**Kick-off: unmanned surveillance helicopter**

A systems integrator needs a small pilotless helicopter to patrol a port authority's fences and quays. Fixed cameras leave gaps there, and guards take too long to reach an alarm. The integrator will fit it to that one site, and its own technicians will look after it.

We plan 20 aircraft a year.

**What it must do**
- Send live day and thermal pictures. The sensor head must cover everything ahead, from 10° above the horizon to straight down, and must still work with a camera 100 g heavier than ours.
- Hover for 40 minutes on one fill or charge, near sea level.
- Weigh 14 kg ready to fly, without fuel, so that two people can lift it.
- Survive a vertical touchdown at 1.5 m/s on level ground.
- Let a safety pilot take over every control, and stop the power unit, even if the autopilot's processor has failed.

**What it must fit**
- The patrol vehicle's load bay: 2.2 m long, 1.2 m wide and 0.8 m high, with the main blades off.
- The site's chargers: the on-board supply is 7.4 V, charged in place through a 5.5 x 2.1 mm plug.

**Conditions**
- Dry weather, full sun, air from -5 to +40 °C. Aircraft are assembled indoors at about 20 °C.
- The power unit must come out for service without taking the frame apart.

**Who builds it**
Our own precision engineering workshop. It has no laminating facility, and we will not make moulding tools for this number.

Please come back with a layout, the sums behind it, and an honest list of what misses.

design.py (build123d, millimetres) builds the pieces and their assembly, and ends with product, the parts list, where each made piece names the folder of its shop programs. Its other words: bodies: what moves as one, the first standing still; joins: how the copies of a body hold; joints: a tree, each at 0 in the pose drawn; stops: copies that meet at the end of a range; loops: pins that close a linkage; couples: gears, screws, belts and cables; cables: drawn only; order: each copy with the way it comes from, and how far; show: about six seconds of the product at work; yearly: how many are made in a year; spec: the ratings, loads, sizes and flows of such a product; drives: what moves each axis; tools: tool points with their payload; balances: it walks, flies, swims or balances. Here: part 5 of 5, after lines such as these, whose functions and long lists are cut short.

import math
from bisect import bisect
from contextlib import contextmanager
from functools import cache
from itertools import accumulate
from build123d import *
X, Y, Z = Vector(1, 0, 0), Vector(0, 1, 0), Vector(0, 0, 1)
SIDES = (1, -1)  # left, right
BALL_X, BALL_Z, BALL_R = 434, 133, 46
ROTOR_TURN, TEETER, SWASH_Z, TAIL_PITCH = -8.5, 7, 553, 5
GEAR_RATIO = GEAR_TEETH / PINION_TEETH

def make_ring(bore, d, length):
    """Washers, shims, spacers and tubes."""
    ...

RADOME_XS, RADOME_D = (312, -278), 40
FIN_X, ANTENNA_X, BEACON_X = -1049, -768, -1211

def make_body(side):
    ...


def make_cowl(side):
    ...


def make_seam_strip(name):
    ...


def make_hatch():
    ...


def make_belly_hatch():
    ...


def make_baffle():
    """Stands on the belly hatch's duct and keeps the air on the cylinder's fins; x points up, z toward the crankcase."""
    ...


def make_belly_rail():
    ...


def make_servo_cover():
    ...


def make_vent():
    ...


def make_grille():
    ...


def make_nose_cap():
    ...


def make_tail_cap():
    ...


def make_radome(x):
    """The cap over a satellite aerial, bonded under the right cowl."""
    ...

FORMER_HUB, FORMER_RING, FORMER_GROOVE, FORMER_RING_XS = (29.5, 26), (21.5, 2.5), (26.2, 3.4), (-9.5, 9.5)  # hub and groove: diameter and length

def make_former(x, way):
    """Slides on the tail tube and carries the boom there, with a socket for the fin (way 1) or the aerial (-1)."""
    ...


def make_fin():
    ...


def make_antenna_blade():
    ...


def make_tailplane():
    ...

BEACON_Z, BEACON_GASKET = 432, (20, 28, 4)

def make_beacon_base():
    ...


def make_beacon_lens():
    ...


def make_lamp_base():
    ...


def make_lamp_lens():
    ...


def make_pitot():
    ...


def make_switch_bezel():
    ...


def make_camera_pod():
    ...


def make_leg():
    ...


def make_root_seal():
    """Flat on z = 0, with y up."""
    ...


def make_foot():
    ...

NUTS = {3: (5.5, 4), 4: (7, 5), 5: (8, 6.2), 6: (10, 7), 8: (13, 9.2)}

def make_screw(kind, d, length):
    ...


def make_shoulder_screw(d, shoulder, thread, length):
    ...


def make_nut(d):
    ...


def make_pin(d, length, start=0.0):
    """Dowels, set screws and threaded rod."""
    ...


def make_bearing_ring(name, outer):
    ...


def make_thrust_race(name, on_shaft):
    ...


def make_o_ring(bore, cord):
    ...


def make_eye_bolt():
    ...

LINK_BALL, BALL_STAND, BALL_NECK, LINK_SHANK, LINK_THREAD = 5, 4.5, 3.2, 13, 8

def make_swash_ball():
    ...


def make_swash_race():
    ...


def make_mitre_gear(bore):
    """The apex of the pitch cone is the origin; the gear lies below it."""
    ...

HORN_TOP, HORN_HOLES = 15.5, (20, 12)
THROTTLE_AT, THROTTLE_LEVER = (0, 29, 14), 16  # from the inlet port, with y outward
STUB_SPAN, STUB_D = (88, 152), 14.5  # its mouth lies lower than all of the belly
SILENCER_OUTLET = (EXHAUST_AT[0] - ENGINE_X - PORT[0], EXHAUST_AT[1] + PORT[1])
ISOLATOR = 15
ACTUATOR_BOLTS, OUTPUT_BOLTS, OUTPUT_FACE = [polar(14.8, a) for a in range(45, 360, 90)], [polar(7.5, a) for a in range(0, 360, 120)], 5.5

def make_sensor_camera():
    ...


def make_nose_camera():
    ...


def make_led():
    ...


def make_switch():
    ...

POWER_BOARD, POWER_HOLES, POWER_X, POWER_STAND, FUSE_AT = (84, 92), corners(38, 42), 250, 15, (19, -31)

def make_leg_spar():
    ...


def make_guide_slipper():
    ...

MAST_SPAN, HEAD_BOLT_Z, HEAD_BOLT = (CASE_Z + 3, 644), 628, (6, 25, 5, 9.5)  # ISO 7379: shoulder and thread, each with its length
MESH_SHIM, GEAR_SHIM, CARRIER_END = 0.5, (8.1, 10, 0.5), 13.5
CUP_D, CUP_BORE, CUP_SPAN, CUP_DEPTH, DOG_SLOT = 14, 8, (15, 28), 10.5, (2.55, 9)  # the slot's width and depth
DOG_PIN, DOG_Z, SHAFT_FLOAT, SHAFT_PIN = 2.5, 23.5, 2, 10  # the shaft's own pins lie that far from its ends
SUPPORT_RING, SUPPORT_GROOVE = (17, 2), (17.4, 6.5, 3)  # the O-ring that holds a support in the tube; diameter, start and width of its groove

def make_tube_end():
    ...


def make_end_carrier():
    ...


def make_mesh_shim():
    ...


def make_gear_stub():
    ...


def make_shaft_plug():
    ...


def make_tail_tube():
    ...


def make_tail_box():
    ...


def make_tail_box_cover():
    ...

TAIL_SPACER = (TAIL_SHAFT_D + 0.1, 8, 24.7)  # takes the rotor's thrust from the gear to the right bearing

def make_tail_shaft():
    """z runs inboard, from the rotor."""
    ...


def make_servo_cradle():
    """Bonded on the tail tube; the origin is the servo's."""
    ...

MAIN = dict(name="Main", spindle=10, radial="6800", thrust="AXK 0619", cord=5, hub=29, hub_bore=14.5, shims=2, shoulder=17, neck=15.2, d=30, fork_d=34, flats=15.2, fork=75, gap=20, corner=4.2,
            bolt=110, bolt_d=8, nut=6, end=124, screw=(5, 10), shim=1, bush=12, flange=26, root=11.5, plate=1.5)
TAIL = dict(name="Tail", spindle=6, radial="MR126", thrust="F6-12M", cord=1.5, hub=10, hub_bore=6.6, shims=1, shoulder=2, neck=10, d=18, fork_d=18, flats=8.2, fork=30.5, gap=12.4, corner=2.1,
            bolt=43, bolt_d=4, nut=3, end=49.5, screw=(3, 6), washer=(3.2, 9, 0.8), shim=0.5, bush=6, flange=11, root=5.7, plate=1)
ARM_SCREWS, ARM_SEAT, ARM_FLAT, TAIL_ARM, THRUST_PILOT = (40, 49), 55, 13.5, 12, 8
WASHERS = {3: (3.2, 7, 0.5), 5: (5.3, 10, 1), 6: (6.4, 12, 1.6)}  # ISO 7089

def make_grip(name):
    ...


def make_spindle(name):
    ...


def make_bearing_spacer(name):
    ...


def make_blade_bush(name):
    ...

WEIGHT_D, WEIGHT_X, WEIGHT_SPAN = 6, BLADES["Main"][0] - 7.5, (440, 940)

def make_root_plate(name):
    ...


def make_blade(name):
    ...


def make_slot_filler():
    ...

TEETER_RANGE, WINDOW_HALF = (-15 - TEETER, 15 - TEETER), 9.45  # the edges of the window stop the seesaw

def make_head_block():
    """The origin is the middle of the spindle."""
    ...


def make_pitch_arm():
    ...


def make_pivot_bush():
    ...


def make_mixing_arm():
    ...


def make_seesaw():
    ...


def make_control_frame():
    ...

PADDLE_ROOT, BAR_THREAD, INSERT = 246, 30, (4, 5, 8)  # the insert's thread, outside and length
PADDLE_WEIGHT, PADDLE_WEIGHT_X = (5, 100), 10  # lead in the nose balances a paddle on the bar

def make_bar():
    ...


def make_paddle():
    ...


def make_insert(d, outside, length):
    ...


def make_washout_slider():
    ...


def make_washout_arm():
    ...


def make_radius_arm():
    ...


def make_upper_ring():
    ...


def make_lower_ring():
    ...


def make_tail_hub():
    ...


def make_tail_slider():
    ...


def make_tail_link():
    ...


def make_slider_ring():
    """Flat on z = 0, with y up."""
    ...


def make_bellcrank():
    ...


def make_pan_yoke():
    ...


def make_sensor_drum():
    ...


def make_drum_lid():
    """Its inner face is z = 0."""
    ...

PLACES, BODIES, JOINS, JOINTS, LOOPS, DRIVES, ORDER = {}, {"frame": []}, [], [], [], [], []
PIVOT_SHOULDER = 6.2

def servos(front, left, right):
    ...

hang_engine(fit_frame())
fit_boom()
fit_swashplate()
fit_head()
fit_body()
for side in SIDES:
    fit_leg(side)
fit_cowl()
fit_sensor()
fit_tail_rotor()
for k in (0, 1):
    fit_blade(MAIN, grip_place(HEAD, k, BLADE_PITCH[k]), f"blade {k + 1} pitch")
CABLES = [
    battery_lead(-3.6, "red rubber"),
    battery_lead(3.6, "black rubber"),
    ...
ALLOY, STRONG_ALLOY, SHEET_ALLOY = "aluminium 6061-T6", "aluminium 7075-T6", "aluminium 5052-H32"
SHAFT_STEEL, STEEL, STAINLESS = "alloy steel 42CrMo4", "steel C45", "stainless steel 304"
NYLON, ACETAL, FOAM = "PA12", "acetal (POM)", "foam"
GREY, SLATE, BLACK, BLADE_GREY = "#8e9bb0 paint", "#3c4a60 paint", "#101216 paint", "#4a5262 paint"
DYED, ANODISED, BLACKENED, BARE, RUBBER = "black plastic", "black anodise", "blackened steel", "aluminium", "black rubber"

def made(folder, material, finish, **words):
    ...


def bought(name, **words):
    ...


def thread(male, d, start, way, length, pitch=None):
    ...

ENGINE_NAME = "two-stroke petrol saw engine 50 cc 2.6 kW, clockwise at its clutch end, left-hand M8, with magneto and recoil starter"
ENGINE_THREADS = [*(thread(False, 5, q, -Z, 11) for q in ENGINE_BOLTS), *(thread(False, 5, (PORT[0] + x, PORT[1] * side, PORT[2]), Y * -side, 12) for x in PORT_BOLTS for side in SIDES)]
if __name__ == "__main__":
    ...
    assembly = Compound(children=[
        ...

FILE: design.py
        *[place * make_tail_tube() for place in PLACES["Tail tube"]],  # Tail tube
        *[place * make_former(ANTENNA_X, -1) for place in PLACES["Aerial former"]],  # Aerial former
        *[place * make_servo_cradle() for place in PLACES["Servo cradle"]],  # Servo cradle
        *[place * make_former(FIN_X, 1) for place in PLACES["Fin former"]],  # Fin former
        *[place * make_tube_end() for place in PLACES["Tube end"]],  # Tube end
        *[place * make_end_carrier() for place in PLACES["End carrier"]],  # End carrier
        *[place * make_mesh_shim() for place in PLACES["Mesh shim"]],  # Mesh shim
        *[place * make_gear_stub() for place in PLACES["Gear stub"]],  # Gear stub
        *[place * make_ring(*GEAR_SHIM) for place in PLACES["Gear shim"]],  # Gear shim
        *[place * make_shaft_plug() for place in PLACES["Shaft plug"]],  # Shaft plug
        *[place * make_pin(DOG_PIN, 10) for place in PLACES["Dowel 2.5x10"]],  # Dowel 2.5x10
        *[place * make_pin(DOG_PIN, CUP_D) for place in PLACES["Dowel 2.5x14"]],  # Dowel 2.5x14
        *[place * make_bearing_ring("6700", True) for place in PLACES["Bearing 6700 outer"]],  # Bearing 6700 outer
        *[place * make_bearing_ring("6700", False) for place in PLACES["Bearing 6700 inner"]],  # Bearing 6700 inner
        *[place * make_o_ring(*FORMER_RING) for place in PLACES["Former ring"]],  # Former ring
        *[place * make_tail_box() for place in PLACES["Tail box"]],  # Tail box
        *[place * make_bearing_ring("686", True) for place in PLACES["Bearing 686 outer"]],  # Bearing 686 outer
        *[place * make_bearing_ring("686", False) for place in PLACES["Bearing 686 inner"]],  # Bearing 686 inner
        *[place * make_pin(2, 6) for place in PLACES["Dowel 2x6"]],  # Dowel 2x6
        *[place * make_o_ring(*SUPPORT_RING) for place in PLACES["Support ring"]],  # Support ring
        *[place * make_tail_shaft() for place in PLACES["Tail shaft"]],  # Tail shaft
        *[place * make_mitre_gear(6) for place in PLACES["Mitre gear 6"]],  # Mitre gear 6
        *[place * make_ring(*TAIL_SPACER) for place in PLACES["Tail shaft spacer"]],  # Tail shaft spacer
        *[place * make_tail_box_cover() for place in PLACES["Tail box cover"]],  # Tail box cover

        *[place * make_screw("ISO4762", 2.5, 16) for place in PLACES["Cap screw M2.5x16"]],  # Cap screw M2.5x16
        *[place * make_bellcrank() for place in PLACES["Bellcrank"]],  # Bellcrank
        *[place * make_pivot_bush() for place in PLACES["Pivot bush"]],  # Pivot bush
        *[place * make_shoulder_screw(4, PIVOT_SHOULDER, 3, 4) for place in PLACES["Pivot screw"]],  # Pivot screw
        *[place * make_pin(2.5, 271, -271) for place in PLACES["Rod M2.5x271"]],  # Rod M2.5x271
        *[place * make_ring(2.6, 5, 256) for place in PLACES["Rod sleeve 5x256"]],  # Rod sleeve 5x256
        *[place * make_upper_ring() for place in PLACES["Upper ring"]],  # Upper ring
        *[place * make_swash_race() for place in PLACES["Swash race"]],  # Swash race
        *[place * make_swash_ball() for place in PLACES["Swash ball"]],  # Swash ball
        *[place * make_bearing_ring("6806", False) for place in PLACES["Bearing 6806 inner"]],  # Bearing 6806 inner
        *[place * make_bearing_ring("6806", True) for place in PLACES["Bearing 6806 outer"]],  # Bearing 6806 outer
        *[place * make_lower_ring() for place in PLACES["Lower ring"]],  # Lower ring
        *[place * make_guide_slipper() for place in PLACES["Guide slipper"]],  # Guide slipper
        *[place * make_pin(3, 32) for place in PLACES["Dowel 3x32"]],  # Dowel 3x32
        *[place * make_washout_slider() for place in PLACES["Washout slider"]],  # Washout slider
        *[place * make_washout_arm() for place in PLACES["Washout arm"]],  # Washout arm
        *[place * make_radius_arm() for place in PLACES["Radius arm"]],  # Radius arm
        *[place * make_pin(2.5, 15, -15) for place in PLACES["Rod M2.5x15"]],  # Rod M2.5x15
        *[place * make_head_block() for place in PLACES["Head block"]],  # Head block
        *[place * make_pin(2.5, 40) for place in PLACES["Dowel 2.5x40"]],  # Dowel 2.5x40
        *[place * make_seesaw() for place in PLACES["Seesaw"]],  # Seesaw
        *[place * make_bearing_ring("684", True) for place in PLACES["Bearing 684 outer"]],  # Bearing 684 outer
        *[place * make_bearing_ring("684", False) for place in PLACES["Bearing 684 inner"]],  # Bearing 684 inner
        *[place * make_control_frame() for place in PLACES["Control frame"]],  # Control frame
        *[place * make_ring(4.05, 5.8, 0.5) for place in PLACES["Bar shim"]],  # Bar shim
        *[place * make_bar() for place in PLACES["Bar"]],  # Bar
        *[place * make_pin(3, 4, -4) for place in PLACES["Set screw M3x4"]],  # Set screw M3x4
        *[place * make_paddle() for place in PLACES["Paddle"]],  # Paddle
        *[place * make_insert(*INSERT) for place in PLACES["Insert M4"]],  # Insert M4
        *[place * make_pin(*PADDLE_WEIGHT) for place in PLACES["Paddle weight"]],  # Paddle weight
        *[place * make_o_ring(MAIN["spindle"], MAIN["cord"]) for place in PLACES["Main damper"]],  # Main damper
        *[place * make_spindle("Main") for place in PLACES["Main spindle"]],  # Main spindle
        *[place * make_eye_bolt() for place in PLACES["Eye bolt"]],  # Eye bolt
        *[place * make_ring(10, 15, 1) for place in PLACES["Damper washer"]],  # Damper washer
        *[place * make_ring(10, 13, 1) for place in PLACES["Main hub shim"]],  # Main hub shim
        *[place * make_grip("Main") for place in PLACES["Main grip"]],  # Main grip
        *[place * make_bearing_ring("6800", True) for place in PLACES["Bearing 6800 outer"]],  # Bearing 6800 outer
        *[place * make_bearing_ring("6800", False) for place in PLACES["Bearing 6800 inner"]],  # Bearing 6800 inner
        *[place * make_bearing_spacer("Main") for place in PLACES["Main bearing spacer"]],  # Main bearing spacer
        *[place * make_pitch_arm() for place in PLACES["Pitch arm"]],  # Pitch arm
        *[place * make_ring(13, 18.9, 1) for place in PLACES["Main thrust shim"]],  # Main thrust shim
        *[place * make_thrust_race("AXK 0619", False) for place in PLACES["Main thrust seat"]],  # Main thrust seat
        *[place * make_thrust_race("AXK 0619", True) for place in PLACES["Main thrust race"]],  # Main thrust race
        *[place * make_shoulder_screw(6, THRUST_PILOT, 5, 9.5) for place in PLACES["Thrust screw"]],  # Thrust screw
        *[place * make_mixing_arm() for place in PLACES["Mixing arm"]],  # Mixing arm
        *[place * make_shoulder_screw(*HEAD_BOLT) for place in PLACES["Head bolt"]],  # Head bolt
        *[place * make_pin(2.5, 131, -131) for place in PLACES["Rod M2.5x131"]],  # Rod M2.5x131
        *[place * make_ring(2.6, 4, 117) for place in PLACES["Rod sleeve 4x117"]],  # Rod sleeve 4x117
        *[place * make_pin(2.5, 28, -28) for place in PLACES["Rod M2.5x28"]],  # Rod M2.5x28
        *[place * make_pin(2.5, 62, -62) for place in PLACES["Rod M2.5x62"]],  # Rod M2.5x62
        *[place * make_body(1) for place in PLACES["Left body"]],  # Left body
        *[place * make_vent(1) for place in PLACES["Left vent"]],  # Left vent
        *[place * make_belly_rail(1) for place in PLACES["Left belly rail"]],  # Left belly rail
        *[place * make_insert(3, 4, 4) for place in PLACES["Insert M3"]],  # Insert M3
        *[place * make_body(-1) for place in PLACES["Right body"]],  # Right body
        *[place * make_vent(-1) for place in PLACES["Right vent"]],  # Right vent
        *[place * make_belly_rail(-1) for place in PLACES["Right belly rail"]],  # Right belly rail
        *[place * make_seam_strip("Tail roof strip") for place in PLACES["Tail roof strip"]],  # Tail roof strip
        *[place * make_seam_strip("Boom roof strip") for place in PLACES["Boom roof strip"]],  # Boom roof strip
        *[place * make_seam_strip("Rear roof strip") for place in PLACES["Rear roof strip"]],  # Rear roof strip
        *[place * make_seam_strip("Tail keel strip") for place in PLACES["Tail keel strip"]],  # Tail keel strip
        *[place * make_seam_strip("Boom keel strip") for place in PLACES["Boom keel strip"]],  # Boom keel strip
        *[place * make_seam_strip("Aerial keel strip") for place in PLACES["Aerial keel strip"]],  # Aerial keel strip
        *[place * make_seam_strip("Rear keel strip") for place in PLACES["Rear keel strip"]],  # Rear keel strip
        *[place * make_seam_strip("Rear belly strip") for place in PLACES["Rear belly strip"]],  # Rear belly strip
        *[place * make_seam_strip("Front belly strip") for place in PLACES["Front belly strip"]],  # Front belly strip
        *[place * make_seam_strip("Rear cowl strip") for place in PLACES["Rear cowl strip"]],  # Rear cowl strip
        *[place * make_seam_strip("Front cowl strip") for place in PLACES["Front cowl strip"]],  # Front cowl strip
        *[place * make_seam_strip("Nose strip") for place in PLACES["Nose strip"]],  # Nose strip
        *[place * make_belly_hatch() for place in PLACES["Belly hatch"]],  # Belly hatch
        *[place * make_baffle() for place in PLACES["Cooling baffle"]],  # Cooling baffle
        *[place * make_screw("ISO7380", 3, 6) for place in PLACES["Button screw M3x6"]],  # Button screw M3x6
        *[place * make_servo_cover() for place in PLACES["Servo cover"]],  # Servo cover
        *[place * make_screw("TAPPING", 2.2, 9.5) for place in PLACES["Tapping screw 2.2x9.5"]],  # Tapping screw 2.2x9.5
        *[place * make_ring(12, STUB_D, STUB_SPAN[1] - STUB_SPAN[0]) for place in PLACES["Exhaust stub"]],  # Exhaust stub
        *[place * make_tail_cap() for place in PLACES["Tail cap"]],  # Tail cap
        *[place * make_tailplane() for place in PLACES["Tailplane"]],  # Tailplane
        *[place * make_fin() for place in PLACES["Fin"]],  # Fin
        *[place * make_antenna_blade() for place in PLACES["Aerial blade"]],  # Aerial blade
        *[place * make_beacon_base() for place in PLACES["Beacon base"]],  # Beacon base
        *[place * make_led() for place in PLACES["Beacon LED"]],  # Beacon LED
        *[place * make_ring(*BEACON_GASKET) for place in PLACES["Beacon gasket"]],  # Beacon gasket
        *[place * make_beacon_lens() for place in PLACES["Beacon lens"]],  # Beacon lens
        *[place * make_leg(1) for place in PLACES["Left leg"]],  # Left leg
        *[place * make_leg_spar() for place in PLACES["Leg spar"]],  # Leg spar
        *[place * make_root_seal() for place in PLACES["Root seal"]],  # Root seal
        *[place * make_foot(1) for place in PLACES["Left foot"]],  # Left foot
        *[place * make_screw("ISO4762", 5, 35) for place in PLACES["Cap screw M5x35"]],  # Cap screw M5x35
        *[place * make_nut(5) for place in PLACES["Lock nut M5"]],  # Lock nut M5
        *[place * make_leg(-1) for place in PLACES["Right leg"]],  # Right leg
        *[place * make_foot(-1) for place in PLACES["Right foot"]],  # Right foot
        *[place * make_grille() for place in PLACES["Grille"]],  # Grille
        *[place * make_cowl(-1) for place in PLACES["Right cowl"]],  # Right cowl
        *[place * make_lamp_base(-1) for place in PLACES["Right lamp base"]],  # Right lamp base
        *[place * make_led() for place in PLACES["Green LED"]],  # Green LED
        *[place * make_lamp_lens() for place in PLACES["Green lens"]],  # Green lens
        *[place * make_radome(RADOME_XS[0]) for place in PLACES["Front radome"]],  # Front radome
        *[place * make_pin(30, 6) for place in PLACES["GNSS aerial"]],  # GNSS aerial
        *[place * make_radome(RADOME_XS[1]) for place in PLACES["Rear radome"]],  # Rear radome
        *[place * make_pitot() for place in PLACES["Pitot probe"]],  # Pitot probe
        *[place * make_switch_bezel() for place in PLACES["Switch bezel"]],  # Switch bezel
        *[place * make_switch() for place in PLACES["Ignition switch"]],  # Ignition switch
        *[place * make_camera_pod() for place in PLACES["Camera pod"]],  # Camera pod
        *[place * make_nose_camera() for place in PLACES["Nose camera"]],  # Nose camera
        *[place * make_cowl(1) for place in PLACES["Left cowl"]],  # Left cowl
        *[place * make_lamp_base(1) for place in PLACES["Left lamp base"]],  # Left lamp base
        *[place * make_led() for place in PLACES["Red LED"]],  # Red LED
        *[place * make_lamp_lens() for place in PLACES["Red lens"]],  # Red lens
        *[place * make_nose_cap() for place in PLACES["Nose cap"]],  # Nose cap
        *[place * make_pin(20, 3) for place in PLACES["Nose window"]],  # Nose window
        *[place * make_screw("TAPPING", 2.2, 6.5) for place in PLACES["Tapping screw 2.2x6.5"]],  # Tapping screw 2.2x6.5
        *[place * make_hatch(1) for place in PLACES["Left hatch"]],  # Left hatch
        *[place * make_screw("ISO7380", 4, 12) for place in PLACES["Button screw M4x12"]],  # Button screw M4x12
        *[place * make_hatch(-1) for place in PLACES["Right hatch"]],  # Right hatch
        *[place * make_pan_yoke() for place in PLACES["Pan yoke"]],  # Pan yoke
        *[place * make_sensor_drum() for place in PLACES["Sensor drum"]],  # Sensor drum
        *[place * make_sensor_camera() for place in PLACES["Sensor camera"]],  # Sensor camera
        *[place * make_pin(20, 1.5) for place in PLACES["Window 20"]],  # Window 20
        *[place * make_pin(11, 1.5) for place in PLACES["Window 11"]],  # Window 11
        *[place * make_drum_lid() for place in PLACES["Drum lid"]],  # Drum lid
        *[place * make_screw("ISO7380", 3, 8) for place in PLACES["Button screw M3x8"]],  # Button screw M3x8
        *[place * make_screw("ISO4762", 3, 16) for place in PLACES["Cap screw M3x16"]],  # Cap screw M3x16
        *[place * make_pin(6, 24) for place in PLACES["Dowel 6x24"]],  # Dowel 6x24
        *[place * make_slider_ring() for place in PLACES["Slider ring"]],  # Slider ring
        *[place * make_pin(3, 22) for place in PLACES["Dowel 3x22"]],  # Dowel 3x22
        *[place * make_tail_slider() for place in PLACES["Tail slider"]],  # Tail slider
        *[place * make_pin(3, 12) for place in PLACES["Dowel 3x12"]],  # Dowel 3x12
        *[place * make_tail_hub() for place in PLACES["Tail hub"]],  # Tail hub
        *[place * make_o_ring(TAIL["spindle"], TAIL["cord"]) for place in PLACES["Tail damper"]],  # Tail damper
        *[place * make_spindle("Tail") for place in PLACES["Tail spindle"]],  # Tail spindle
        *[place * make_ring(6, 7.8, 1) for place in PLACES["Tail hub shim"]],  # Tail hub shim
        *[place * make_grip("Tail") for place in PLACES["Tail grip"]],  # Tail grip
        *[place * make_bearing_ring("MR126", True) for place in PLACES["Bearing MR126 outer"]],  # Bearing MR126 outer
        *[place * make_bearing_ring("MR126", False) for place in PLACES["Bearing MR126 inner"]],  # Bearing MR126 inner
        *[place * make_bearing_spacer("Tail") for place in PLACES["Tail bearing spacer"]],  # Tail bearing spacer
        *[place * make_ring(9, 11.8, 0.5) for place in PLACES["Tail thrust shim"]],  # Tail thrust shim
        *[place * make_thrust_race("F6-12M", False) for place in PLACES["Tail thrust seat"]],  # Tail thrust seat
        *[place * make_thrust_race("F6-12M", True) for place in PLACES["Tail thrust race"]],  # Tail thrust race
        *[place * make_ring(*TAIL["washer"]) for place in PLACES["Tail thrust washer"]],  # Tail thrust washer
        *[place * make_ring(*WASHERS[3]) for place in PLACES["Washer M3"]],  # Washer M3
        *[place * make_shoulder_screw(TAIL["bolt_d"], 16, TAIL["nut"], 7) for place in PLACES["Tail blade bolt"]],  # Tail blade bolt
        *[place * make_blade("Tail") for place in PLACES["Tail blade"]],  # Tail blade
        *[place * make_root_plate("Tail") for place in PLACES["Tail root plate"]],  # Tail root plate
        *[place * make_blade_bush("Tail") for place in PLACES["Tail blade bush"]],  # Tail blade bush
        *[place * make_pin(2, 12) for place in PLACES["Dowel 2x12"]],  # Dowel 2x12
        *[place * make_tail_link() for place in PLACES["Tail link"]],  # Tail link
        *[place * make_shoulder_screw(3, 2.2, 2, 4) for place in PLACES["Link screw"]],  # Link screw
        *[place * make_blade("Main") for place in PLACES["Main blade"]],  # Main blade
        *[place * make_pin(WEIGHT_D, WEIGHT_SPAN[1] - WEIGHT_SPAN[0]) for place in PLACES["Nose weight"]],  # Nose weight
        *[place * make_slot_filler() for place in PLACES["Slot filler"]],  # Slot filler
        *[place * make_root_plate("Main") for place in PLACES["Root plate"]],  # Root plate
        *[place * make_blade_bush("Main") for place in PLACES["Main blade bush"]],  # Main blade bush
        *[place * make_shoulder_screw(MAIN["bolt_d"], 30, MAIN["nut"], 11) for place in PLACES["Main blade bolt"]],  # Main blade bolt
        *[place * make_ring(*WASHERS[6]) for place in PLACES["Washer M6"]],  # Washer M6
        *[place * make_nut(6) for place in PLACES["Lock nut M6"]],  # Lock nut M6
    ])

product = {
    "name": "INDELA unmanned surveillance helicopter",
    "yearly": 20,
    "balances": True,
    "pieces": {
        "Side plate": made("side_plate", ALLOY, ANODISED),
        "Hatch post": made("hatch_post", ALLOY, BARE),
        "Gear case": made("gear_case", ALLOY, BARE),
        "Layshaft": made("layshaft", SHAFT_STEEL, BLACKENED),
        "Mast": made("mast", SHAFT_STEEL, BLACKENED),
        "Main gear": made("main_gear", SHAFT_STEEL, BLACKENED),
        "Case cover": made("case_cover", ALLOY, BARE),
        "Seal sleeve": made("seal_sleeve", STEEL, "steel"),
        "Pulley": made("pulley", ALLOY, BARE),
        "Mast tube": made("mast_tube", ALLOY, BARE),
        "Bearing block": made("bearing_block", ALLOY, BARE),
        "Swash guide": made("swash_guide", STRONG_ALLOY, ANODISED),
        "Mast collar": made("mast_collar", ALLOY, BARE),
        "Engine mount": made("engine_mount", ALLOY, BARE),
        "Engine lug": made("engine_lug", ALLOY, BARE),
        "Firewall": made("firewall", SHEET_ALLOY, BARE),
        "Fan shroud": made("fan_shroud", NYLON, DYED),
        "Frame spacer": made("frame_spacer", ALLOY, BARE),
        "Rear leg": made("rear_leg", NYLON, GREY),
        "Rear shoe": made("rear_shoe", NYLON, SLATE),
        "Keel seal": made("keel_seal", FOAM, RUBBER),
        "Upper tray": made("upper_tray", SHEET_ALLOY, BARE),
        "Power board": made("power_board", "FR4", "green plastic"),
        "Avionics box": made("avionics_box", NYLON, DYED),
        "Flight board": made("flight_board", "FR4", "green plastic"),
        "Avionics lid": made("avionics_lid", SHEET_ALLOY, BARE),
        "Lower tray": made("lower_tray", SHEET_ALLOY, BARE),
        "Gimbal plate": made("gimbal_plate", ALLOY, BARE),
        "Servo bracket": made("servo_bracket", SHEET_ALLOY, BARE),
        "Leg socket": made("leg_socket", ALLOY, BARE),
        "Leg bulkhead": made("leg_bulkhead", ALLOY, BARE),
        "Right front rib": made("right_front_rib", NYLON, DYED),
        "Right rear rib": made("right_rear_rib", NYLON, DYED),
        "Left front rib": made("left_front_rib", NYLON, DYED),
        "Left rear rib": made("left_rear_rib", NYLON, DYED),
        "Rib bush": made("rib_bush", ALLOY, BARE),
        "Drive shaft": made("drive_shaft", STRONG_ALLOY, BARE),
        "Shaft support": made("shaft_support", ALLOY, BARE),
        "Tail tube": made("tail_tube", ALLOY, BARE),
        "Aerial former": made("aerial_former", NYLON, DYED),
        "Servo cradle": made("servo_cradle", NYLON, DYED),
        "Fin former": made("fin_former", NYLON, DYED),
        "Tube end": made("tube_end", ALLOY, BARE),
        "End carrier": made("end_carrier", ALLOY, BARE),
        "Mesh shim": made("mesh_shim", STAINLESS, "steel"),
        "Gear stub": made("gear_stub", SHAFT_STEEL, BLACKENED),
        "Shaft plug": made("shaft_plug", STEEL, BLACKENED),
        "Tail box": made("tail_box", STRONG_ALLOY, ANODISED),
        "Tail shaft": made("tail_shaft", SHAFT_STEEL, BLACKENED),
        "Tail shaft spacer": made("tail_shaft_spacer", ALLOY, BARE),
        "Tail box cover": made("tail_box_cover", STRONG_ALLOY, ANODISED),
        "Bellcrank": made("bellcrank", STRONG_ALLOY, ANODISED),
        "Pivot bush": made("pivot_bush", "phosphor bronze", "phosphor bronze"),
        "Upper ring": made("upper_ring", STRONG_ALLOY, ANODISED),
        "Lower ring": made("lower_ring", STRONG_ALLOY, ANODISED),
        "Guide slipper": made("guide_slipper", "phosphor bronze", "phosphor bronze"),
        "Washout slider": made("washout_slider", STRONG_ALLOY, ANODISED),
        "Washout arm": made("washout_arm", STRONG_ALLOY, ANODISED),
        "Radius arm": made("radius_arm", STRONG_ALLOY, ANODISED),
        "Head block": made("head_block", STRONG_ALLOY, ANODISED),
        "Seesaw": made("seesaw", STRONG_ALLOY, ANODISED),
        "Control frame": made("control_frame", STRONG_ALLOY, ANODISED),
        "Bar": made("bar", STEEL, BLACKENED, threads=[thread(True, 4, Z * side * (PADDLE_ROOT + BAR_THREAD), Z * -side, BAR_THREAD + 1) for side in SIDES]),
        "Paddle": made("paddle", NYLON, BLACK),
        "Main spindle": made("main_spindle", SHAFT_STEEL, BLACKENED),
        "Main grip": made("main_grip", STRONG_ALLOY, ANODISED),
        "Main bearing spacer": made("main_bearing_spacer", ALLOY, BARE),
        "Pitch arm": made("pitch_arm", STRONG_ALLOY, ANODISED),
        "Mixing arm": made("mixing_arm", STRONG_ALLOY, ANODISED),
        "Left body": made("left_body", "ABS", GREY),
        "Left vent": made("left_vent", NYLON, BLACK),
        "Left belly rail": made("left_belly_rail", NYLON, DYED),
        "Right body": made("right_body", "ABS", GREY),
        "Right vent": made("right_vent", NYLON, BLACK),
        "Right belly rail": made("right_belly_rail", NYLON, DYED),
        "Tail roof strip": made("tail_roof_strip", NYLON, DYED),
        "Boom roof strip": made("boom_roof_strip", NYLON, DYED),
        "Rear roof strip": made("rear_roof_strip", NYLON, DYED),
        "Tail keel strip": made("tail_keel_strip", NYLON, DYED),
        "Boom keel strip": made("boom_keel_strip", NYLON, DYED),
        "Aerial keel strip": made("aerial_keel_strip", NYLON, DYED),
        "Rear keel strip": made("rear_keel_strip", NYLON, DYED),
        "Rear belly strip": made("rear_belly_strip", NYLON, DYED),
        "Front belly strip": made("front_belly_strip", NYLON, DYED),
        "Rear cowl strip": made("rear_cowl_strip", NYLON, DYED),
        "Front cowl strip": made("front_cowl_strip", NYLON, DYED),
        "Nose strip": made("nose_strip", NYLON, DYED),
        "Belly hatch": made("belly_hatch", NYLON, GREY),
        "Cooling baffle": made("cooling_baffle", SHEET_ALLOY, BARE),
        "Servo cover": made("servo_cover", NYLON, GREY),
        "Tail cap": made("tail_cap", NYLON, GREY),
        "Tailplane": made("tailplane", NYLON, GREY),
        "Fin": made("fin", NYLON, GREY),
        "Aerial blade": made("aerial_blade", NYLON, GREY),
        "Beacon base": made("beacon_base", NYLON, GREY),
        "Beacon lens": made("beacon_lens", "resin", "#e8c040 plastic"),
        "Left leg": made("left_leg", NYLON, GREY),
        "Leg spar": made("leg_spar", STRONG_ALLOY, BARE),
        "Root seal": made("root_seal", FOAM, RUBBER),
        "Left foot": made("left_foot", NYLON, SLATE),
        "Right leg": made("right_leg", NYLON, GREY),
        "Right foot": made("right_foot", NYLON, SLATE),
        "Grille": made("grille", NYLON, BLACK),
        "Right cowl": made("right_cowl", "ABS", GREY, inside=BLACK),
        "Right lamp base": made("right_lamp_base", NYLON, GREY),
        "Green lens": made("lamp_lens", "resin", "#20e030 plastic"),
        "Front radome": made("front_radome", NYLON, SLATE),
        "Rear radome": made("rear_radome", NYLON, SLATE),
        "Pitot probe": made("pitot_probe", NYLON, SLATE),
        "Switch bezel": made("switch_bezel", NYLON, GREY),
        "Camera pod": made("camera_pod", NYLON, GREY),
        "Left cowl": made("left_cowl", "ABS", GREY, inside=BLACK),
        "Left lamp base": made("left_lamp_base", NYLON, GREY),
        "Red lens": made("lamp_lens", "resin", "#e02020 plastic"),
        "Nose cap": made("nose_cap", NYLON, GREY),
        "Left hatch": made("left_hatch", NYLON, GREY),
        "Right hatch": made("right_hatch", NYLON, GREY),
        "Pan yoke": made("pan_yoke", NYLON, GREY),
        "Sensor drum": made("sensor_drum", NYLON, GREY),
        "Drum lid": made("drum_lid", NYLON, DYED),
        "Slider ring": made("slider_ring", STRONG_ALLOY, ANODISED),
        "Tail slider": made("tail_slider", "phosphor bronze", "phosphor bronze"),
        "Tail hub": made("tail_hub", STRONG_ALLOY, ANODISED),
        "Tail spindle": made("tail_spindle", SHAFT_STEEL, BLACKENED),
        "Tail grip": made("tail_grip", STRONG_ALLOY, ANODISED),
        "Tail bearing spacer": made("tail_bearing_spacer", ALLOY, BARE),
        "Tail blade": made("tail_blade", "spruce", BLADE_GREY),
        "Tail root plate": made("tail_root_plate", ALLOY, BLADE_GREY),
        "Tail blade bush": made("tail_blade_bush", ALLOY, BARE),
        "Tail link": made("tail_link", ACETAL, DYED),
        "Main blade": made("main_blade", "spruce", BLADE_GREY),
        "Root plate": made("root_plate", ALLOY, BLADE_GREY),
        "Main blade bush": made("main_blade_bush", ALLOY, BARE),
        "Servo": bought("digital servo 40 x 20, 7.4 V (8.4 V at most) 3 Nm, 6 A at stall", grams=68, finish=DYED, material="PA6"),
        "Servo output": bought("digital servo 40 x 20, 7.4 V (8.4 V at most) 3 Nm, 6 A at stall", grams=2, finish="steel", material="steel", threads=[thread(False, 3, (0, 0, 14), -Z, 6)]),
        "Cap screw M3x10": bought("ISO4762 M3x10", finish=BLACKENED),
        "Lock nut M3": bought("ISO10511 M3"),
        "Servo horn": bought("servo horn 20 mm, 25-tooth spline", grams=3, finish="red paint", material="aluminium", threads=[thread(False, 2, (r, 0, HORN_TOP), -Z, 3.5) for r in HORN_HOLES]),
        "Cap screw M3x6": bought("ISO4762 M3x6", finish=BLACKENED),
        "Rod M2.5x80": bought("ROD M2.5x80", finish=BLACKENED),
        "Link end": bought("ball link M2.5 with 5 mm ball", grams=0.4, finish=DYED, material="PA6", threads=[thread(False, 2.5, (LINK_SHANK, 0, 0), -X, LINK_THREAD)]),
        "Link ball": bought("ball link M2.5 with 5 mm ball", grams=0.5, finish="steel", material="steel"),
        "Cap screw M2x12": bought("ISO4762 M2x12", finish=BLACKENED),
        "Cap screw M4x10": bought("ISO4762 M4x10", finish=BLACKENED),
        "Bearing 6902 outer": bought("BEARING 6902"),
        "Bearing 6902 inner": bought("BEARING 6902"),
        "Bearing 688 outer": bought("BEARING 688"),
        "Bearing 688 inner": bought("BEARING 688"),
        "Mitre gear 8": bought("mitre gear module 1.25, 20 teeth, bore 8, hardened", grams=24, finish="steel", material="steel"),
        "Dowel 2.5x16": bought("ISO2338 2.5x16"),
        "Dowel 5x24": bought("ISO2338 5x24"),
        "Dowel 3x10": bought("ISO2338 3x10"),
        "Bearing 6900 outer": bought("BEARING 6900"),
        "Bearing 6900 inner": bought("BEARING 6900"),
        "Lip seal": bought("shaft seal 14 x 22 x 4", grams=3, finish=RUBBER, material="rubber NBR"),
        "Case plug": bought("sealing plug for 13.5 hole", grams=0.7, finish=RUBBER, material="rubber NBR"),
        "Cap screw M3x8": bought("ISO4762 M3x8", finish=BLACKENED),
        "Freewheel": bought("freewheel bearing CSK10", grams=35, finish="steel", material="steel"),
        "Speed magnet": bought("MAGNET 4x2"),
        "End washer": bought("thick washer DIN 7349 M6", grams=4.5, finish="steel", material="steel"),
        "Button screw M6x12": bought("ISO7380 M6x12", finish=BLACKENED),
        "Set screw M4x5": bought("ISO4026 M4x5"),
        "Engine": bought(ENGINE_NAME, grams=1550, finish=BARE, material="aluminium", threads=ENGINE_THREADS),
        "Crankshaft": bought(ENGINE_NAME, grams=250, finish="steel", material="steel", threads=[thread(True, 8, (0, 0, 88), -Z, 11)]),
        "Recoil starter": bought(ENGINE_NAME, grams=150, finish=DYED, material="PA6-GF30"),
        "Crank key": bought("parallel key DIN 6885 3 x 3 x 16", grams=1, finish="steel", material="steel"),
        "Cap screw M5x12": bought("ISO4762 M5x12", finish=BLACKENED),
        "Fan": bought("clockwise cooling fan 96 mm for 50 cc engine", grams=90, finish=BARE, material="aluminium"),
        "Clutch shoes": bought("clockwise centrifugal clutch 54 mm with flanged pulley 5MGT 28 teeth", grams=130, finish="steel", material="steel"),
        "Clutch drum": bought("clockwise centrifugal clutch 54 mm with flanged pulley 5MGT 28 teeth", grams=190, finish="steel", material="steel"),
        "Lock nut M8": bought("left-hand lock nut M8", grams=5, finish="zinc steel", material="steel", threads=[thread(False, 8, (0, 0, 0), Z, NUTS[8][1])]),
        "Hose grommet": bought("grommet 5 x 8 for 1.5 sheet", grams=0.3, finish=RUBBER, material="rubber NBR"),
        "Speed pickup": bought("Hall speed sensor 5 V", grams=4, finish=DYED, material="ABS"),
        "Carburettor": bought("diaphragm carburettor 13 mm with air filter", grams=120, finish=BARE, material="aluminium"),
        "Throttle": bought("diaphragm carburettor 13 mm with air filter", grams=8, finish="steel", material="steel", threads=[thread(False, 2, (THROTTLE_LEVER, 0, 5), -Z, 4)]),
        "Cap screw M5x16": bought("ISO4762 M5x16", finish=BLACKENED),
        "Silencer": bought("silencer with heat shield for 50 cc engine", grams=230, finish=BARE, material="aluminium", threads=[thread(True, 12, (*SILENCER_OUTLET, -65), Z, 14, 1)]),
        "Cap screw M5x40": bought("ISO4762 M5x40", finish=BLACKENED),
        "Belt": bought("timing belt GT3 375-5MGT-15, 5 mm pitch, 15 mm wide", grams=23, finish=RUBBER, material="rubber"),
        "Washer M5": bought("ISO7089 M5"),
        "Cap screw M5x20": bought("ISO4762 M5x20", finish=BLACKENED),
        "Tank": bought("petrol tank 1.2 l with clunk, closed stopper and level sender 5 V", grams=160, finish="white plastic", material="HDPE"),
        "Tank strap": bought("hook-and-loop strap 14 mm", grams=6, finish=DYED, material="fabric"),
        "Fuel coupling": bought("dry-break fuel filling coupling M8 x 1", grams=9, finish="brass", material="brass", threads=[thread(True, 8, (0, 0, 0), -Z, 12, 1)]),
        "Hex spacer": bought("hexagon spacer M3 x 15", grams=2.3, finish="brass", material="brass", threads=[thread(False, 3, (0, 0, 0), Z, POWER_STAND)]),
        "Isolator": bought("rubber isolator 10 x 15 M3", grams=3, finish=RUBBER, material="rubber", threads=[thread(False, 3, (0, 0, 0), Z, 6), thread(False, 3, (0, 0, ISOLATOR), -Z, 6)]),
        "Tapping screw 2.9x9.5": bought("TAPPING 2.9x9.5", finish=GREY),
        "Modem": bought("telemetry modem 900 MHz 5 V 1 W", grams=25, finish=BARE, material="aluminium"),
        "Receiver": bought("radio control receiver 2.4 GHz 5 V, seven channels with failsafe", grams=15, finish=DYED, material="ABS"),
        "Tail gyro": bought("helicopter tail rate gyro 5 V, gain set on the unit", grams=12, finish=DYED, material="ABS"),
        "Compass": bought("three-axis compass module 5 V, I2C at 3.3 V", grams=4, finish=DYED, material="ABS"),
        "Actuator": bought("hollow-shaft gimbal actuator 36 mm, 7.4 V 0.6 Nm, with encoder", grams=62, finish=ANODISED, material="aluminium", threads=[thread(False, 3, q, -Z, 7) for q in ACTUATOR_BOLTS]),
        "Actuator output": bought("hollow-shaft gimbal actuator 36 mm, 7.4 V 0.6 Nm, with encoder", grams=14, finish="steel", material="steel", threads=[thread(False, 3, (*q, OUTPUT_FACE), -Z, 5) for q in OUTPUT_BOLTS]),
        "Slip ring": bought("capsule slip ring 12 ways 2 A", grams=12, finish=DYED, material="ABS"),
        "Battery pad": bought("self-adhesive foam pad 2 mm with hook-and-loop face", grams=1, finish=RUBBER, material="foam"),
        "Battery": bought("LiPo battery 7.4 V 11.2 Ah (2S2P), 60 A, with protection, balancer and thermistor", grams=600, finish="#24407a plastic", material="ABS"),
        "Battery strap": bought("hook-and-loop strap 16 mm", grams=3, finish=DYED, material="fabric"),
        "Cap screw M4x12": bought("ISO4762 M4x12", finish=BLACKENED),
        "Cap screw M4x16": bought("ISO4762 M4x16", finish=BLACKENED),
        "Charge socket": bought("JACK 5.5x2.1"),
        "Socket nut": bought("ISO4035 M8x1"),
        "Video transmitter": bought("video transmitter 5.8 GHz 5 V 3 W, two inputs, with aerial", grams=40, finish=BARE, material="aluminium"),
        "Rod M2.5x125": bought("ROD M2.5x125", finish=BLACKENED),
        "Rod sleeve 4x110": bought("carbon tube 4 x 2.6 x 110", grams=1.2, finish=DYED, material="carbon fibre"),
        "Bearing 686 outer": bought("BEARING 686"),
        "Bearing 686 inner": bought("BEARING 686"),
        "Dowel 2x6": bought("ISO2338 2x6"),
        "Support ring": bought("ORING 17x2"),
        "Former ring": bought("ORING 21.5x2.5"),
        "Gear shim": bought("shim washer 8 x 10 x 0.5, chosen for 0.05 of end float", grams=0.1, finish="steel", material="steel"),
        "Dowel 2.5x10": bought("ISO2338 2.5x10"),
        "Dowel 2.5x14": bought("ISO2338 2.5x14"),
        "Bearing 6700 outer": bought("ball bearing 6700", grams=0.9, finish="steel", material="steel"),
        "Bearing 6700 inner": bought("ball bearing 6700", grams=0.9, finish="steel", material="steel"),
        "Mitre gear 6": bought("mitre gear module 1.25, 20 teeth, bore 6, hardened", grams=24, finish="steel", material="steel"),
        "Cap screw M2.5x16": bought("ISO4762 M2.5x16", finish=BLACKENED),
        "Pivot screw": bought("shoulder screw 4 x 6.2 M3", grams=1.5, finish="steel", material="steel", threads=[thread(True, 3, (0, 0, -PIVOT_SHOULDER), -Z, 4)]),
        "Rod M2.5x271": bought("ROD M2.5x271", finish=BLACKENED),
        "Rod sleeve 5x256": bought("carbon tube 5 x 2.6 x 256", grams=5.6, finish=DYED, material="carbon fibre"),
        "Swash race": bought("spherical plain bearing GE15 C", grams=13, finish="steel", material="steel"),
        "Swash ball": bought("spherical plain bearing GE15 C", grams=12, finish="steel", material="steel"),
        "Bearing 6806 inner": bought("ball bearing 6806", grams=12, finish="steel", material="steel"),
        "Bearing 6806 outer": bought("ball bearing 6806", grams=12, finish="steel", material="steel"),
        "Dowel 3x32": bought("ISO2338 3x32"),
        "Rod M2.5x15": bought("ROD M2.5x15", finish=BLACKENED),
        "Dowel 2.5x40": bought("ISO2338 2.5x40"),
        "Bearing 684 outer": bought("BEARING 684"),
        "Bearing 684 inner": bought("BEARING 684"),
        "Bar shim": bought("shim washer 4 x 5.8 x 0.5", grams=0.05, finish="steel", material="steel"),
        "Set screw M3x4": bought("ISO4026 M3x4"),
        "Insert M4": bought("INSERT M4x8"),
        "Paddle weight": bought("lead wire 5 x 100", grams=22, finish="#606468 paint", material="lead"),
        "Main damper": bought("ORING 10x5"),
        "Eye bolt": bought("eye bolt M4", grams=5, finish=BLACKENED, material="steel", threads=[thread(True, 4, (0, 0, 0), -Z, 6)]),
        "Damper washer": bought("shim washer 10 x 15 x 1", grams=0.8, finish="steel", material="steel"),
        "Main hub shim": bought("shim washer 10 x 13 x 1", grams=0.4, finish="steel", material="steel"),
        "Bearing 6800 outer": bought("BEARING 6800"),
        "Bearing 6800 inner": bought("BEARING 6800"),
        "Main thrust shim": bought("shim washer 13 x 18.9 x 1", grams=1, finish="steel", material="steel"),
        "Main thrust seat": bought("needle thrust bearing AXK 0619 with two LS 0619 washers", grams=5.5, finish="steel", material="steel"),
        "Main thrust race": bought("needle thrust bearing AXK 0619 with two LS 0619 washers", grams=5.5, finish="steel", material="steel"),
        "Thrust screw": bought("shoulder screw 6 x 8 M5, class 12.9", grams=5.5, finish="steel", material="steel", threads=[thread(True, 5, (0, 0, -THRUST_PILOT), -Z, 9.5)]),
        "Head bolt": bought("shoulder screw ISO 7379 6 x 25 M5, class 12.9", grams=9, finish=BLACKENED, material="steel", threads=[thread(True, HEAD_BOLT[2], (0, 0, -HEAD_BOLT[1]), -Z, HEAD_BOLT[3])]),
        "Rod M2.5x131": bought("ROD M2.5x131", finish=BLACKENED),
        "Rod sleeve 4x117": bought("carbon tube 4 x 2.6 x 117", grams=1.3, finish=DYED, material="carbon fibre"),
        "Rod M2.5x28": bought("ROD M2.5x28", finish=BLACKENED),
        "Rod M2.5x62": bought("ROD M2.5x62", finish=BLACKENED),
        "Insert M3": bought("INSERT M3x4"),
        "Button screw M3x6": bought("ISO7380 M3x6"),
        "Tapping screw 2.2x9.5": bought("TAPPING 2.2x9.5", finish=GREY),
        "Exhaust stub": bought("screw-on exhaust stub M12 x 1", grams=25, finish="steel", material="stainless steel", threads=[thread(False, 12, (0, 0, STUB_SPAN[1] - STUB_SPAN[0]), -Z, 14, 1)]),
        "Beacon LED": bought("LED 5", finish="yellow plastic"),
        "Beacon gasket": bought("sealing washer 20 x 28 x 4", grams=1.5, finish=RUBBER, material="rubber EPDM"),
        "Cap screw M5x35": bought("ISO4762 M5x35", finish=BLACKENED),
        "Lock nut M5": bought("ISO7040 M5"),
        "Green LED": bought("LED 5", finish="green plastic"),
        "GNSS aerial": bought("GNSS receiver with patch aerial 5 V", grams=14, finish="white plastic", material="ABS"),
        "Ignition switch": bought("SWITCH rocker", finish=DYED),
        "Nose camera": bought("pilot's camera 5 V 1 W", grams=35, finish=DYED, material="ABS"),
        "Red LED": bought("LED 5", finish="red plastic"),
        "Nose window": bought("window glass 20 x 3", grams=2.4, finish="clear", material="glass"),
        "Tapping screw 2.2x6.5": bought("TAPPING 2.2x6.5", finish=GREY),
        "Button screw M4x12": bought("ISO7380 M4x12"),
        "Sensor camera": bought("day and thermal camera module 5 V 2 W", grams=85, finish=DYED, material="ABS"),
        "Window 20": bought("germanium window 20 x 1.5, coated for 8 to 14 um", grams=2.5, finish="#303238 plastic", material="germanium"),
        "Window 11": bought("window glass 11 x 1.5", grams=0.4, finish="clear", material="glass"),
        "Button screw M3x8": bought("ISO7380 M3x8"),
        "Cap screw M3x16": bought("ISO4762 M3x16", finish=BLACKENED),
        "Dowel 6x24": bought("ISO2338 6x24"),  # h8
        "Dowel 3x22": bought("ISO2338 3x22"),
        "Dowel 3x12": bought("ISO2338 3x12"),
        "Tail damper": bought("ORING 6x1.5"),
        "Tail hub shim": bought("shim washer 6 x 7.8 x 1", grams=0.15, finish="steel", material="steel"),
        "Bearing MR126 outer": bought("ball bearing MR126", grams=0.8, finish="steel", material="steel"),
        "Bearing MR126 inner": bought("ball bearing MR126", grams=0.8, finish="steel", material="steel"),
        "Tail thrust shim": bought("shim washer 9 x 11.8 x 0.5", grams=0.18, finish="steel", material="steel"),
        "Tail thrust seat": bought("thrust ball bearing F6-12M, static rating 1.6 kN", grams=1.1, finish="steel", material="steel"),
        "Tail thrust race": bought("thrust ball bearing F6-12M, static rating 1.6 kN", grams=1.1, finish="steel", material="steel"),
        "Tail thrust washer": bought("large washer ISO 7093 M3", grams=0.35, finish="steel", material="steel"),
        "Washer M3": bought("ISO7089 M3"),
        "Tail blade bolt": bought("shoulder screw 4 x 16 M3, class 12.9", grams=2.5, finish=BLACKENED, material="steel", threads=[thread(True, 3, (0, 0, -16), -Z, 7)]),
        "Dowel 2x12": bought("ISO2338 2x12"),
        "Link screw": bought("shoulder screw 3 x 2.2 M2", grams=0.5, finish="steel", material="steel", threads=[thread(True, 2, (0, 0, -2.2), -Z, 4)]),
        "Nose weight": bought("lead wire 6 x 500", grams=160, finish="#606468 paint", material="lead"),
        "Slot filler": bought("epoxy resin with filler", grams=7, finish=BLADE_GREY, material="epoxy resin"),
        "Main blade bolt": bought("shoulder screw ISO 7379 8 x 30 M6, class 12.9", grams=19, finish=BLACKENED, material="steel", threads=[thread(True, 6, (0, 0, -30), -Z, 11)]),
        "Washer M6": bought("ISO7089 M6"),

        "Lock nut M6": bought("ISO7040 M6"),
    },
    "bodies": BODIES,
    "joins": JOINS,
    "joints": JOINTS,
    "stops": [{"joint": "teeter", "at": end, "between": ["Seesaw-1", "Head block-1"]} for end in TEETER_RANGE],
    "loops": LOOPS,
    "couples": [
        {"follows": "layshaft", "drive": "main rotor", "ratio": -GEAR_RATIO, "between": ["Layshaft-1", "Main gear-1"]},
        {"follows": "engine", "drive": "layshaft", "between": ["Clutch drum-1", "Pulley-1"], "belt": "Belt-1"},
        {"follows": "front stub", "drive": "layshaft", "ratio": -1, "between": ["Mitre gear 8-2", "Mitre gear 8-1"]},
        {"follows": "drive shaft", "drive": "front stub", "ratio": 1, "between": ["Dowel 2.5x14-1", "Gear stub-1"]},
        {"follows": "rear stub", "drive": "drive shaft", "ratio": 1, "between": ["Gear stub-2", "Dowel 2.5x14-2"]},
        {"follows": "tail rotor", "drive": "rear stub", "ratio": 1, "between": ["Mitre gear 6-1", "Mitre gear 8-3"]},
    ],
    "drives": DRIVES,
    "tools": [{"on": "Sensor camera-1", "at": [BALL_X + BALL_R, 0, BALL_Z], "payload_kg": 0.1}],
    # Electrics. The 7.4 V battery feeds the power board through an XT60 plug; it is charged through the socket behind the left hatch.
    #   The outside switch turns on the MOSFETs of three branches, each fused from the battery: the servos' (40 A), the flight electronics' (4 A) and the payload's (4 A).
    #   Their gates are pulled up to the battery itself, so that the switch turns all off whichever fuse has blown.
    #   The battery holds 83 Wh; the craft draws about 35 W, and its fuel lasts about 50 minutes.
    #   Servo branch, 7.4 V, 30 A: five servos, 6 A each at stall, each through its own 10 A plug on the power board and a lead of 0.75 mm2; their pulses come from the flight board.
    #   Flight branch, 5.0 V, 3 A (step-down converter): flight board, receiver, tail gyro and ignition relay; behind resettable fuses the modem, and both GNSS receivers, compass, speed pickup and fuel sender.
    #   Payload branch, 7.4 V, 1.5 A behind a 2 A fuse: the pan actuator, and the tilt actuator through the slip ring; both have their own drivers and encoders on a serial line.
    #   Payload branch, 5.0 V, 3 A (a second converter): video transmitter, nose camera, lamps and beacon, and behind a 1 A fuse the ball's cameras.
    #   Each pole of the ball's supplies takes two of the slip ring's 2 A ways; nothing of the flight branch reaches the ball but the serial line, through resistors.
    #   The ball's video signal comes through the slip ring, the nose camera's by its own lead, both to the video transmitter.
    #   The processor reads battery voltage, fuel level and the mast's speed, and reports them through the modem; its heading comes from the compass, on a bus of its own.
    #   The pilot's rudder channel passes through the tail gyro on its way to the change-over, so that the tail is damped without the processor.
    #   Two of the receiver's channels are decoded and latched without the processor: one gives all five servos to the safety pilot, the other is the stop button.
    #   The ignition relay shorts the magneto, and so stops the engine, on that stop button, with the outside switch off, or when the autopilot is in command and asks for it; a reset of the processor leaves it running.
    "cables": CABLES,
    "order": ORDER,
    "show": [
        {"light": True, "seconds": 0.3},
        {"move": {"throttle servo": 25, **servos(66, 66, 66), "main rotor": 180}, "seconds": 1.2},
        {"move": {"main rotor": 540, **servos(36, 36, 36), "tail servo": 15, "tilt": -40}, "seconds": 1.4, "steady": True},
        {"move": {"main rotor": 900, **servos(62, 42, 42), "teeter": -10, "tail servo": -12, "pan": 70}, "seconds": 1.4, "steady": True},
        {"move": {"main rotor": 1440, **servos(50, 50, 50), "teeter": -TEETER, "tail servo": 0, "pan": -60, "tilt": -75}, "seconds": 1.8, "steady": True},
    ],
    "spec": {"grams": 14000, "volts": 7.4},
}
